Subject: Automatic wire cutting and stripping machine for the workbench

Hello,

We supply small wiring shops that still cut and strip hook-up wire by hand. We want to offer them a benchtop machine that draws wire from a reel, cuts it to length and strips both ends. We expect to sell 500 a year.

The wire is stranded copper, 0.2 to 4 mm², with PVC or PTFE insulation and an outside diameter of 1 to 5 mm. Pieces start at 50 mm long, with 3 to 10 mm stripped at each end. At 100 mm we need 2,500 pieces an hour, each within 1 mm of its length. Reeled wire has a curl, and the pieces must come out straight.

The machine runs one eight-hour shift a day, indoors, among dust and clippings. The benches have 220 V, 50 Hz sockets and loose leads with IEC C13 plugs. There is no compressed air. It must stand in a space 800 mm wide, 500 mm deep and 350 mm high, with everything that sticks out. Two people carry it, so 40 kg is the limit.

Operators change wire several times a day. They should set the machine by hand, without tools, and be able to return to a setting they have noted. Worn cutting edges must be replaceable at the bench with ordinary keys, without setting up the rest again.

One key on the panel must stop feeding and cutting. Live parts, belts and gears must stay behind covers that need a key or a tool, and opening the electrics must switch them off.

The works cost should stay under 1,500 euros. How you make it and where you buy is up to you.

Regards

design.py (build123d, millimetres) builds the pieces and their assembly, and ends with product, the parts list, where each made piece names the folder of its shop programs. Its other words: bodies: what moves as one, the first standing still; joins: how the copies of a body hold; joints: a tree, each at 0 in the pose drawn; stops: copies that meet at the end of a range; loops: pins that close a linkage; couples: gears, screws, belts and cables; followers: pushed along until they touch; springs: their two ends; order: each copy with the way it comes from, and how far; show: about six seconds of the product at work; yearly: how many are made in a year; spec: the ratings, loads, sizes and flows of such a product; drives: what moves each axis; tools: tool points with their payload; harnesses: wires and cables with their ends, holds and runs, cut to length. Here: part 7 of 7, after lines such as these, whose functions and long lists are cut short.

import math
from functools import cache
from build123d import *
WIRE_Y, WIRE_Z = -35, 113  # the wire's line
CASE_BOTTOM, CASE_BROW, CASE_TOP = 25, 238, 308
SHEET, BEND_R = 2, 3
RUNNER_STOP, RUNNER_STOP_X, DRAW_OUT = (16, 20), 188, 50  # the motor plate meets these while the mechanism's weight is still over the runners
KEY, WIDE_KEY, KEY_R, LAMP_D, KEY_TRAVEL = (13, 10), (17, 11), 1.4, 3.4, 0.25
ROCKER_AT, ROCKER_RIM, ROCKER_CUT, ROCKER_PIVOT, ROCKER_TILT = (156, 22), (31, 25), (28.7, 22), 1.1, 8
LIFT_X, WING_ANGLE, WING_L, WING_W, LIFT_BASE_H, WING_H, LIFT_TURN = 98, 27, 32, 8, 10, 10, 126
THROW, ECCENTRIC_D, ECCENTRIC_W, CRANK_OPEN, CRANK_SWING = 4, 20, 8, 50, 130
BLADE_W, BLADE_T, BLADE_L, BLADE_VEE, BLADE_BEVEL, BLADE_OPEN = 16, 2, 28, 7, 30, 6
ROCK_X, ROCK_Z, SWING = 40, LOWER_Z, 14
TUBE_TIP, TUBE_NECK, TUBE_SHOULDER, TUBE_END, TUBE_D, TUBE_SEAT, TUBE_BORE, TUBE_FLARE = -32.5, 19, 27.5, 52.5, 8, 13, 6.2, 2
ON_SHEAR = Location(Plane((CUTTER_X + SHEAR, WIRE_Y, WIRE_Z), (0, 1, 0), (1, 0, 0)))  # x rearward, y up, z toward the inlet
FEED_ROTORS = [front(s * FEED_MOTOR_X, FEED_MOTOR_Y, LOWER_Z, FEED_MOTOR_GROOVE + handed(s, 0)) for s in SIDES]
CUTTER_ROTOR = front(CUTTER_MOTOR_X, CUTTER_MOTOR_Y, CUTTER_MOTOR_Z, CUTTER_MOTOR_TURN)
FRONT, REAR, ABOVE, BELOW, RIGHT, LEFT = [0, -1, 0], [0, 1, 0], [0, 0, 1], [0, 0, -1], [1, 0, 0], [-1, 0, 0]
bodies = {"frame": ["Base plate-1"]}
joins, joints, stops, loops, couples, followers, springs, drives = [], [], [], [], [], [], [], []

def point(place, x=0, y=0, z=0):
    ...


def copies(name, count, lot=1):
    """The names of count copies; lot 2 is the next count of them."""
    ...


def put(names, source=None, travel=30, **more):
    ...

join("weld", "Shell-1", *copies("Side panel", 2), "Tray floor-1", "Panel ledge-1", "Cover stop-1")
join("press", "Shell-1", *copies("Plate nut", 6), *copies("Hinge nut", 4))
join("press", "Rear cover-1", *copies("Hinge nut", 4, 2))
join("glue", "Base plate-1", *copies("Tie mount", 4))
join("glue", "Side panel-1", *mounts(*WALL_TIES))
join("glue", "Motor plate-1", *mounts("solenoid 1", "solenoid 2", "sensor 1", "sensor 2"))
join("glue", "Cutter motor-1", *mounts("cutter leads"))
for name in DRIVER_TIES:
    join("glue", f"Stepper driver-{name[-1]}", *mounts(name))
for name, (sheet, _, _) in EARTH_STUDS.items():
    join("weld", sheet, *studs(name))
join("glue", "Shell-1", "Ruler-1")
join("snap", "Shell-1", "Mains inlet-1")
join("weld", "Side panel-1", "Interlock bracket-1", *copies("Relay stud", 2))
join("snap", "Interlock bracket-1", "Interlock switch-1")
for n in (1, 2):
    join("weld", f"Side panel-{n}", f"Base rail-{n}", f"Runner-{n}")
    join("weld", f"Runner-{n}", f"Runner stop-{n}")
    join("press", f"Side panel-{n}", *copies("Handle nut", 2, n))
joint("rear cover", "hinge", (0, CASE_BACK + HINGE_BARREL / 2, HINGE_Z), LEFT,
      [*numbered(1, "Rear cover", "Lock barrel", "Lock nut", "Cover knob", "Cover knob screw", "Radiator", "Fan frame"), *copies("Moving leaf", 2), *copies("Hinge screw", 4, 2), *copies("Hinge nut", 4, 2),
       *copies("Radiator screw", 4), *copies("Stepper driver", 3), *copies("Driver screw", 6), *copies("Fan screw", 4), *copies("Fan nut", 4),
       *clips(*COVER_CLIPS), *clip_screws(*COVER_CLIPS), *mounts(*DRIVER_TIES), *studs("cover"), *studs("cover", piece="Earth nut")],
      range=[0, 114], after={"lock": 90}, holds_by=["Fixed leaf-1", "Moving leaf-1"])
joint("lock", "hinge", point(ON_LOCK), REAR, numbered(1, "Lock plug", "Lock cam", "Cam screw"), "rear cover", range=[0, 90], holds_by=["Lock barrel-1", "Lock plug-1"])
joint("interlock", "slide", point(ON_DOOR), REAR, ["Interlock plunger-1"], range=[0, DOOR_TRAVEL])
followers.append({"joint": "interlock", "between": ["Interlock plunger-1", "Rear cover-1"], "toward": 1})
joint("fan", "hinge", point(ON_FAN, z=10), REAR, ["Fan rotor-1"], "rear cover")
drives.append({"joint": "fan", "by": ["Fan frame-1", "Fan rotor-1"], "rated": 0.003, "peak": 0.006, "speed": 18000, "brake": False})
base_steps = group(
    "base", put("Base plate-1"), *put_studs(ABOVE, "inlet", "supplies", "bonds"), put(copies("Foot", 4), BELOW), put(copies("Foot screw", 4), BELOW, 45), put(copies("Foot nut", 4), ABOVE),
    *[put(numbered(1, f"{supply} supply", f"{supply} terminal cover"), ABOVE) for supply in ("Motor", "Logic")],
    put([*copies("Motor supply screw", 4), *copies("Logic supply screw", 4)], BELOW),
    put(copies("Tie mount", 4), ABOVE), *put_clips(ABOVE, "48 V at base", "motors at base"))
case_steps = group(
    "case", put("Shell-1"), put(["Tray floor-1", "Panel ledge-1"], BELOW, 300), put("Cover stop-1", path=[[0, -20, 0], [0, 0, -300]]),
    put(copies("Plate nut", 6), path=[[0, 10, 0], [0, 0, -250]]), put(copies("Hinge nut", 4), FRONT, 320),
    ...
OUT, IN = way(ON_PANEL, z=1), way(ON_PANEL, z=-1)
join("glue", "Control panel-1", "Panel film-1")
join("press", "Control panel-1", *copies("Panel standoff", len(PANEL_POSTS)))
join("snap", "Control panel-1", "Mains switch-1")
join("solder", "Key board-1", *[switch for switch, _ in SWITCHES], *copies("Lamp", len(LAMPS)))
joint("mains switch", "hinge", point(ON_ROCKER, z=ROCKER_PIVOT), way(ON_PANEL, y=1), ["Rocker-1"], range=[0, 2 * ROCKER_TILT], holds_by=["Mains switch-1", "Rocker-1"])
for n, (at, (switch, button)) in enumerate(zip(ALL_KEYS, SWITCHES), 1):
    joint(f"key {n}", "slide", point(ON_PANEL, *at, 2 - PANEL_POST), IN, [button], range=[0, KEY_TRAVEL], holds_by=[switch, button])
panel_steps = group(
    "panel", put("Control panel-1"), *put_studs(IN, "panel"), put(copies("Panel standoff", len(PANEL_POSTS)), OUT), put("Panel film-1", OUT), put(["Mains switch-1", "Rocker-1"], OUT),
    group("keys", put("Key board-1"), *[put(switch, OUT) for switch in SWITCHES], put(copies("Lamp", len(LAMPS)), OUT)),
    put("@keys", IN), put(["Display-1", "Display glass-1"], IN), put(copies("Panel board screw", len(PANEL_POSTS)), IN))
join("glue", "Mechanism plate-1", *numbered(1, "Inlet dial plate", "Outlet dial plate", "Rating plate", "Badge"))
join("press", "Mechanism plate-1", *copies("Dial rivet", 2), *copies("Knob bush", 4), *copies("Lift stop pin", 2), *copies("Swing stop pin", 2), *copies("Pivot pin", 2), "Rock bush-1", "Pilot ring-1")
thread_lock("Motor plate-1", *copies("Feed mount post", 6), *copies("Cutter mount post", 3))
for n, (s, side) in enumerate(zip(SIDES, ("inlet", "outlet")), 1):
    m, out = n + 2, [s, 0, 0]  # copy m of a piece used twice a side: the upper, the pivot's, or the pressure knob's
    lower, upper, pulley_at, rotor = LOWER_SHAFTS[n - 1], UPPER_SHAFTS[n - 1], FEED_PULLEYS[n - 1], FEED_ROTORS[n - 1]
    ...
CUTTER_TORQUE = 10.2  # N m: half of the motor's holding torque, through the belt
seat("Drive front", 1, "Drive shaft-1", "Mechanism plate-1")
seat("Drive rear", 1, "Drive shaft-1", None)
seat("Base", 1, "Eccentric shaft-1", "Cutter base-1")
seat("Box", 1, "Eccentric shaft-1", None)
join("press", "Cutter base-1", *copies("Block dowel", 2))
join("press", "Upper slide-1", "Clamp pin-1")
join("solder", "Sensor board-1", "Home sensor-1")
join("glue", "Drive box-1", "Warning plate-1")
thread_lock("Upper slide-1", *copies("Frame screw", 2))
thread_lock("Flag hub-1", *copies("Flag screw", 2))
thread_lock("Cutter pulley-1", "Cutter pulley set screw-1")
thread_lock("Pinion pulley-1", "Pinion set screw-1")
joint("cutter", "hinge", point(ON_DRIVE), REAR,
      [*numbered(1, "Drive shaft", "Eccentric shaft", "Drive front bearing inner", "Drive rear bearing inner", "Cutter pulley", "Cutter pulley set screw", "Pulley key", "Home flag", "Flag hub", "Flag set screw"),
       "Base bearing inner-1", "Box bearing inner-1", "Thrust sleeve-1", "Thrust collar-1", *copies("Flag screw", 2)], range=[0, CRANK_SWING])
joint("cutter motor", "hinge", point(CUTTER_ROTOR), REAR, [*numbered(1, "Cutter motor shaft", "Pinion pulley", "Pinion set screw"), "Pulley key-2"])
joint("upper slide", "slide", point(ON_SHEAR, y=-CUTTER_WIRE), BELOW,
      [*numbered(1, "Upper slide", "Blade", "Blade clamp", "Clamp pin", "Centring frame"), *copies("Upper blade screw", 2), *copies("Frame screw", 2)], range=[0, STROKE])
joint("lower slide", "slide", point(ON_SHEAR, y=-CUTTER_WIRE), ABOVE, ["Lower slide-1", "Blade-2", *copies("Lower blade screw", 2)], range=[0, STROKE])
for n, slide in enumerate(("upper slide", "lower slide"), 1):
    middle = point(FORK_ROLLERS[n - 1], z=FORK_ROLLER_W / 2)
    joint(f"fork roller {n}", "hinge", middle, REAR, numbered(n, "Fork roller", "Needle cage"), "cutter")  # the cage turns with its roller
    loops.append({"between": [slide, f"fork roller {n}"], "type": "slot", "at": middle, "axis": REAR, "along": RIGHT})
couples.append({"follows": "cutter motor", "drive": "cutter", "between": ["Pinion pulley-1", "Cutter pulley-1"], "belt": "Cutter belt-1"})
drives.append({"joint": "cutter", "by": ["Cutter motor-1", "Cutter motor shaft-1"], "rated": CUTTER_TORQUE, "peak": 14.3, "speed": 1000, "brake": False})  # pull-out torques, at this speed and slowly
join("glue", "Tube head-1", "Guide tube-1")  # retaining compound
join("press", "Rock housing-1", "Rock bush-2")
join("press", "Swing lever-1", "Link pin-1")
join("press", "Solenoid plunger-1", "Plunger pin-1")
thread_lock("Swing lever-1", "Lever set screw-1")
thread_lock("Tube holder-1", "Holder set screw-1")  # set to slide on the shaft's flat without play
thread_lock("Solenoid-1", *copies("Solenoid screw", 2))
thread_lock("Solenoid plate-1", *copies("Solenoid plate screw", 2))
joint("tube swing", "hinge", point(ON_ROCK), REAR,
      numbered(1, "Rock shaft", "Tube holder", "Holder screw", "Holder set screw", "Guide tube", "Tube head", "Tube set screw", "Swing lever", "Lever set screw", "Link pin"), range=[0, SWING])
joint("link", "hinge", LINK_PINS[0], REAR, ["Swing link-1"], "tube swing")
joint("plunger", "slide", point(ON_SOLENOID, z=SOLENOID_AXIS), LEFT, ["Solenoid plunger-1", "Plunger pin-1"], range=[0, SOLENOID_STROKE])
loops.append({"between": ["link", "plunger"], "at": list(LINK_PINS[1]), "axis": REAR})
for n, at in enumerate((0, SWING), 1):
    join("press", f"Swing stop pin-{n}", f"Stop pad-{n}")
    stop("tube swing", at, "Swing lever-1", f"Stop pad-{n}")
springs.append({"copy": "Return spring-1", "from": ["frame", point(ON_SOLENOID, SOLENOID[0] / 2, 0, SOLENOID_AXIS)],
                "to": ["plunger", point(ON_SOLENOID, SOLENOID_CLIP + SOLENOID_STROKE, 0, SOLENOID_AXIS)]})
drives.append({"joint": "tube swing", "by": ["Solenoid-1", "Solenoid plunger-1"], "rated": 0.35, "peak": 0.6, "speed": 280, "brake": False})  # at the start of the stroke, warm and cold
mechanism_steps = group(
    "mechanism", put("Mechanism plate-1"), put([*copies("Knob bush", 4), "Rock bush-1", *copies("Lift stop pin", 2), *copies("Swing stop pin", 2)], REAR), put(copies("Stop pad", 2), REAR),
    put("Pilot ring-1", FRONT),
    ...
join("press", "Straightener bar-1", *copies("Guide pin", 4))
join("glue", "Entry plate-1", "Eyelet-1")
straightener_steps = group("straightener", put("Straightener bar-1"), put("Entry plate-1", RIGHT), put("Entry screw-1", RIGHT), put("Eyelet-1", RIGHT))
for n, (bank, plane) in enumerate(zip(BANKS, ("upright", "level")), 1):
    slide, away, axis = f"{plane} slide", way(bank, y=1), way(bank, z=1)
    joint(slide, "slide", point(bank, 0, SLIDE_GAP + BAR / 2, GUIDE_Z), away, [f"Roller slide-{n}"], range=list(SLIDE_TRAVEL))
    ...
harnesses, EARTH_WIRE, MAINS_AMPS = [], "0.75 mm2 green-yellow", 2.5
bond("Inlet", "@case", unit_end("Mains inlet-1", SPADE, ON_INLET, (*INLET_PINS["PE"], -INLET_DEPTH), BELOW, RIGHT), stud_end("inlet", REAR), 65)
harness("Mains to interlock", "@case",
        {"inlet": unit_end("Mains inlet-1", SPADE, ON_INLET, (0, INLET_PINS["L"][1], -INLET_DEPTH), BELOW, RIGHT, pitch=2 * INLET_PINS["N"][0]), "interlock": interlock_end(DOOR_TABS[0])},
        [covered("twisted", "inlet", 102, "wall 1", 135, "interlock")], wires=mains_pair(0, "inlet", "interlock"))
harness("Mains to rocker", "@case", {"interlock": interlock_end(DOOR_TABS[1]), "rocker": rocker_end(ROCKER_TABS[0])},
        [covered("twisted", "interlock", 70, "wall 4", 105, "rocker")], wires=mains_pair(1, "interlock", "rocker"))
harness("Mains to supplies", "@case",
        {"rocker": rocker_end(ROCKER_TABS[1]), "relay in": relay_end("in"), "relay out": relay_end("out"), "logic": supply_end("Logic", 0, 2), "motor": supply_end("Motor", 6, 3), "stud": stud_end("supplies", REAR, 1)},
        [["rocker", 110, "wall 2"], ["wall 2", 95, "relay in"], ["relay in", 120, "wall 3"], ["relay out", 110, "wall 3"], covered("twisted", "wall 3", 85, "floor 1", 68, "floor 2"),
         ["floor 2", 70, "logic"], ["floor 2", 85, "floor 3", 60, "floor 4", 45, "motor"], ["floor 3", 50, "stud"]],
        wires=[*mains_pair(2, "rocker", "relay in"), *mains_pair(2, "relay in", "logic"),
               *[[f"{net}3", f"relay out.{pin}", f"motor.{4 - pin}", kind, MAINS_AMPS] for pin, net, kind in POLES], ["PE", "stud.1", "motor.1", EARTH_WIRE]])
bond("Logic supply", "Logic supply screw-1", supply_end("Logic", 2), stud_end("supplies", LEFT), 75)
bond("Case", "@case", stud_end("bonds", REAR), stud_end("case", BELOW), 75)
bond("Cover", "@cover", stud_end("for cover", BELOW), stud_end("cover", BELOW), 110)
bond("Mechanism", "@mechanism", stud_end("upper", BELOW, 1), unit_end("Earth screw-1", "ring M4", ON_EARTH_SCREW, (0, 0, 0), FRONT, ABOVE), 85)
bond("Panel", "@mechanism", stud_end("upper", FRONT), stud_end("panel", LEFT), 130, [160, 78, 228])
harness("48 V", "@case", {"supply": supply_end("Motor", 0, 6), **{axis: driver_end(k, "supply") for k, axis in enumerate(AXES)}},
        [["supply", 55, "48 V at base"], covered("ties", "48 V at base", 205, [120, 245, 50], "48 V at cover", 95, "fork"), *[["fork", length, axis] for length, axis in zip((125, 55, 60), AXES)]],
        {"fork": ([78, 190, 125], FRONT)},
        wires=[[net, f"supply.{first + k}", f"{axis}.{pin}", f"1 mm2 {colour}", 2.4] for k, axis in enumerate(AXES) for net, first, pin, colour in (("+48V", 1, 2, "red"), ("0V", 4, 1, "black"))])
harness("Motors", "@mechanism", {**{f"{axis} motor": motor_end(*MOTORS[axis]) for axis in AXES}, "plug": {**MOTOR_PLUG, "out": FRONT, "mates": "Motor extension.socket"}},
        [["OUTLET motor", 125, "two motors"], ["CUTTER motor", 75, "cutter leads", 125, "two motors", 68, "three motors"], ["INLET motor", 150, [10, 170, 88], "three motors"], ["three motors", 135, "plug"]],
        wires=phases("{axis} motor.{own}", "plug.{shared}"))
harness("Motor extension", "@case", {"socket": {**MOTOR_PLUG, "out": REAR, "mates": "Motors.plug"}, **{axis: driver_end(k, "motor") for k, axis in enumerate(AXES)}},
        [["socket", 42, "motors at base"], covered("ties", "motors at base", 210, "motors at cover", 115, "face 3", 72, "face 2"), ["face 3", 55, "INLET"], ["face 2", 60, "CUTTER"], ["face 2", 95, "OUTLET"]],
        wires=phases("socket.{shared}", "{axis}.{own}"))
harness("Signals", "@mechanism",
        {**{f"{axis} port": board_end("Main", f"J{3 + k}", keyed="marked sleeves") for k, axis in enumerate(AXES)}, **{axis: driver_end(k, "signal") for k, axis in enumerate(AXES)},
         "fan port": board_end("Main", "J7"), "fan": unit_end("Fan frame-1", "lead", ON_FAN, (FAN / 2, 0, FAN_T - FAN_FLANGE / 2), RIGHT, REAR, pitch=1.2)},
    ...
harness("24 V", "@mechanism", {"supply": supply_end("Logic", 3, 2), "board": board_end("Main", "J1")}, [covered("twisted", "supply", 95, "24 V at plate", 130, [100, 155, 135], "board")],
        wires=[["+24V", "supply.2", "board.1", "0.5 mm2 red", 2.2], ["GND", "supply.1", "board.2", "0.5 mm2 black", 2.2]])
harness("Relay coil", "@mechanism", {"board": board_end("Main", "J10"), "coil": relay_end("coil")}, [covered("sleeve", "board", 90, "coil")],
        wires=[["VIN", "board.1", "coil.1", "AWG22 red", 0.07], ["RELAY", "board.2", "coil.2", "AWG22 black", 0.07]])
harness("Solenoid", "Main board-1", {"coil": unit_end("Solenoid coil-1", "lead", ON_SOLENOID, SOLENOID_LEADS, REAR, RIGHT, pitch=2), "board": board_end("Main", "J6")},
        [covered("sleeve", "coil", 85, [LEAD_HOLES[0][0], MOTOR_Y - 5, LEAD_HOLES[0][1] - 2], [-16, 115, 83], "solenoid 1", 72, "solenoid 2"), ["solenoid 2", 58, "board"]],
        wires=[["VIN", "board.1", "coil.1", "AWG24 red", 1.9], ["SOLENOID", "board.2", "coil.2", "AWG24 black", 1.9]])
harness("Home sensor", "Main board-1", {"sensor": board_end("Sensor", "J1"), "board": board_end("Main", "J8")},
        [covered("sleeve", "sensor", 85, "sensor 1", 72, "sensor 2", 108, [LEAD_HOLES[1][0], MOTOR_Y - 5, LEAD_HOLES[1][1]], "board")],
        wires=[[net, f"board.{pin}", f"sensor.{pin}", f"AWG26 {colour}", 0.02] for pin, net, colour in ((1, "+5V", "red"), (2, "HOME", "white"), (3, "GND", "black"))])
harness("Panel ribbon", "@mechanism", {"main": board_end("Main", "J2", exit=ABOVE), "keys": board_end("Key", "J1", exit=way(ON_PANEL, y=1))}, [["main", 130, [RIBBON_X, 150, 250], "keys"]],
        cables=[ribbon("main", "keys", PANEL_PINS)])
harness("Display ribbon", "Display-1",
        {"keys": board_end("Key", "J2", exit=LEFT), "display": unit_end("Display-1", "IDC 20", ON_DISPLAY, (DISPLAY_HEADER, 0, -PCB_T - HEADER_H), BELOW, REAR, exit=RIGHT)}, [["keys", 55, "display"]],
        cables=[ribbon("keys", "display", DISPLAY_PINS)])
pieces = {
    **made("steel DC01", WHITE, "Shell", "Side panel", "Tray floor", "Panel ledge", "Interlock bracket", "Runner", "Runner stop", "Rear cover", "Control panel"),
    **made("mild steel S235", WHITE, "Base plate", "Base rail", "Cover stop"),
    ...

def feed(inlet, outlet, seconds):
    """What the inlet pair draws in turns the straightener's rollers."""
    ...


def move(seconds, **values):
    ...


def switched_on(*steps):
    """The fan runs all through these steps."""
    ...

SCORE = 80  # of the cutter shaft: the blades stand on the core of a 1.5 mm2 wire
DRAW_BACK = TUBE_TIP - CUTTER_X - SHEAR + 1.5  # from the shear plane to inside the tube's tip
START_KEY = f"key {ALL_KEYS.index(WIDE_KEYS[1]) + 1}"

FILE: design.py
product = {
    "name": "Automatic wire cutting and stripping machine",
    "yearly": 500,
    "pieces": pieces,
    "bodies": bodies,
    "joins": joins,
    "joints": joints,
    "stops": stops,
    "loops": loops,
    "couples": couples,
    "followers": followers,
    "springs": springs,
    "drives": drives,
    "harnesses": harnesses,
    "tools": [{"on": "Blade-2", "at": point(ON_SHEAR, y=-BLADE_OPEN), "payload_kg": 0.1}, {"on": "Guide tube-1", "at": [TUBE_TIP, WIRE_Y, WIRE_Z], "payload_kg": 0.01}],
    "order": [
        base_steps, put("@base"), case_steps, put("@case", ABOVE, 60), put(copies("Base screw", 6), BELOW, 20),
        mechanism_steps, put("@mechanism", path=[[0, -DRAW_OUT, 0], [0, 0, SHEET], [0, -210, 0]]), put(copies("Plate screw", 6), FRONT),
        panel_steps, put("@panel", OUT, 40), put(copies("Panel screw", 6), OUT),
        put("Bar spacer-1", FRONT), straightener_steps, put("@straightener", FRONT), put(copies("Bar screw", 2), FRONT, 45)],
    "show": [
        move(0.6, inlet_lift=LIFT_TURN, outlet_lift=LIFT_TURN), move(0.6, inlet_lift=0, outlet_lift=0),  # the rollers are opened to thread the wire
        move(0.2, mains_switch=2 * ROCKER_TILT),
        *switched_on(
            move(0.1, **{START_KEY: KEY_TRAVEL}), move(0.1, **{START_KEY: 0}),
            feed(10, 10, 0.3), move(0.4, cutter=SCORE), feed(-2, 10, 0.3), move(0.3, cutter=0),  # the leading end is stripped
            feed(150, 162, 1.1), move(0.4, cutter=CRANK_SWING), move(0.4, cutter=0),  # the length is fed and cut
            feed(150 - DRAW_BACK, 162, 0.2), move(0.3, tube_swing=SWING),  # the supply wire's end is drawn into the tube, which then swings clear
            feed(150 - DRAW_BACK, 152, 0.3), move(0.4, cutter=SCORE), feed(150 - DRAW_BACK, 220, 0.5), move(0.3, cutter=0),  # the tail is stripped
            move(0.3, tube_swing=0), feed(150, 220, 0.2)),  # the wire returns to the blades
    ],
    "spec": {
        "grams": 35000,
        "size": [689, 394, CASE_TOP],  # with straightener, handles and the rear cover's knob
        "volts": 220,
        "watts": 300,
        "mates": [*[[f"Feed motor mount-{n}", "NEMA 23 mount", point(rotor), REAR] for n, rotor in enumerate(FEED_ROTORS, 1)], ["Cutter motor mount-1", "NEMA 34 mount", point(CUTTER_ROTOR), REAR]],
        "work": [{"drive": "cutter", "by": "motor", "out": "upper slide", "travel": 7, "newtons": 1200, "rated": 1000 * CUTTER_TORQUE}],  # both blades together take 9.6 N m at mid stroke
        "loads": [{"joint": "cutter", "newton_metres": 20.4}],  # the blades' forces oppose each other and close inside the cutter
    },
}
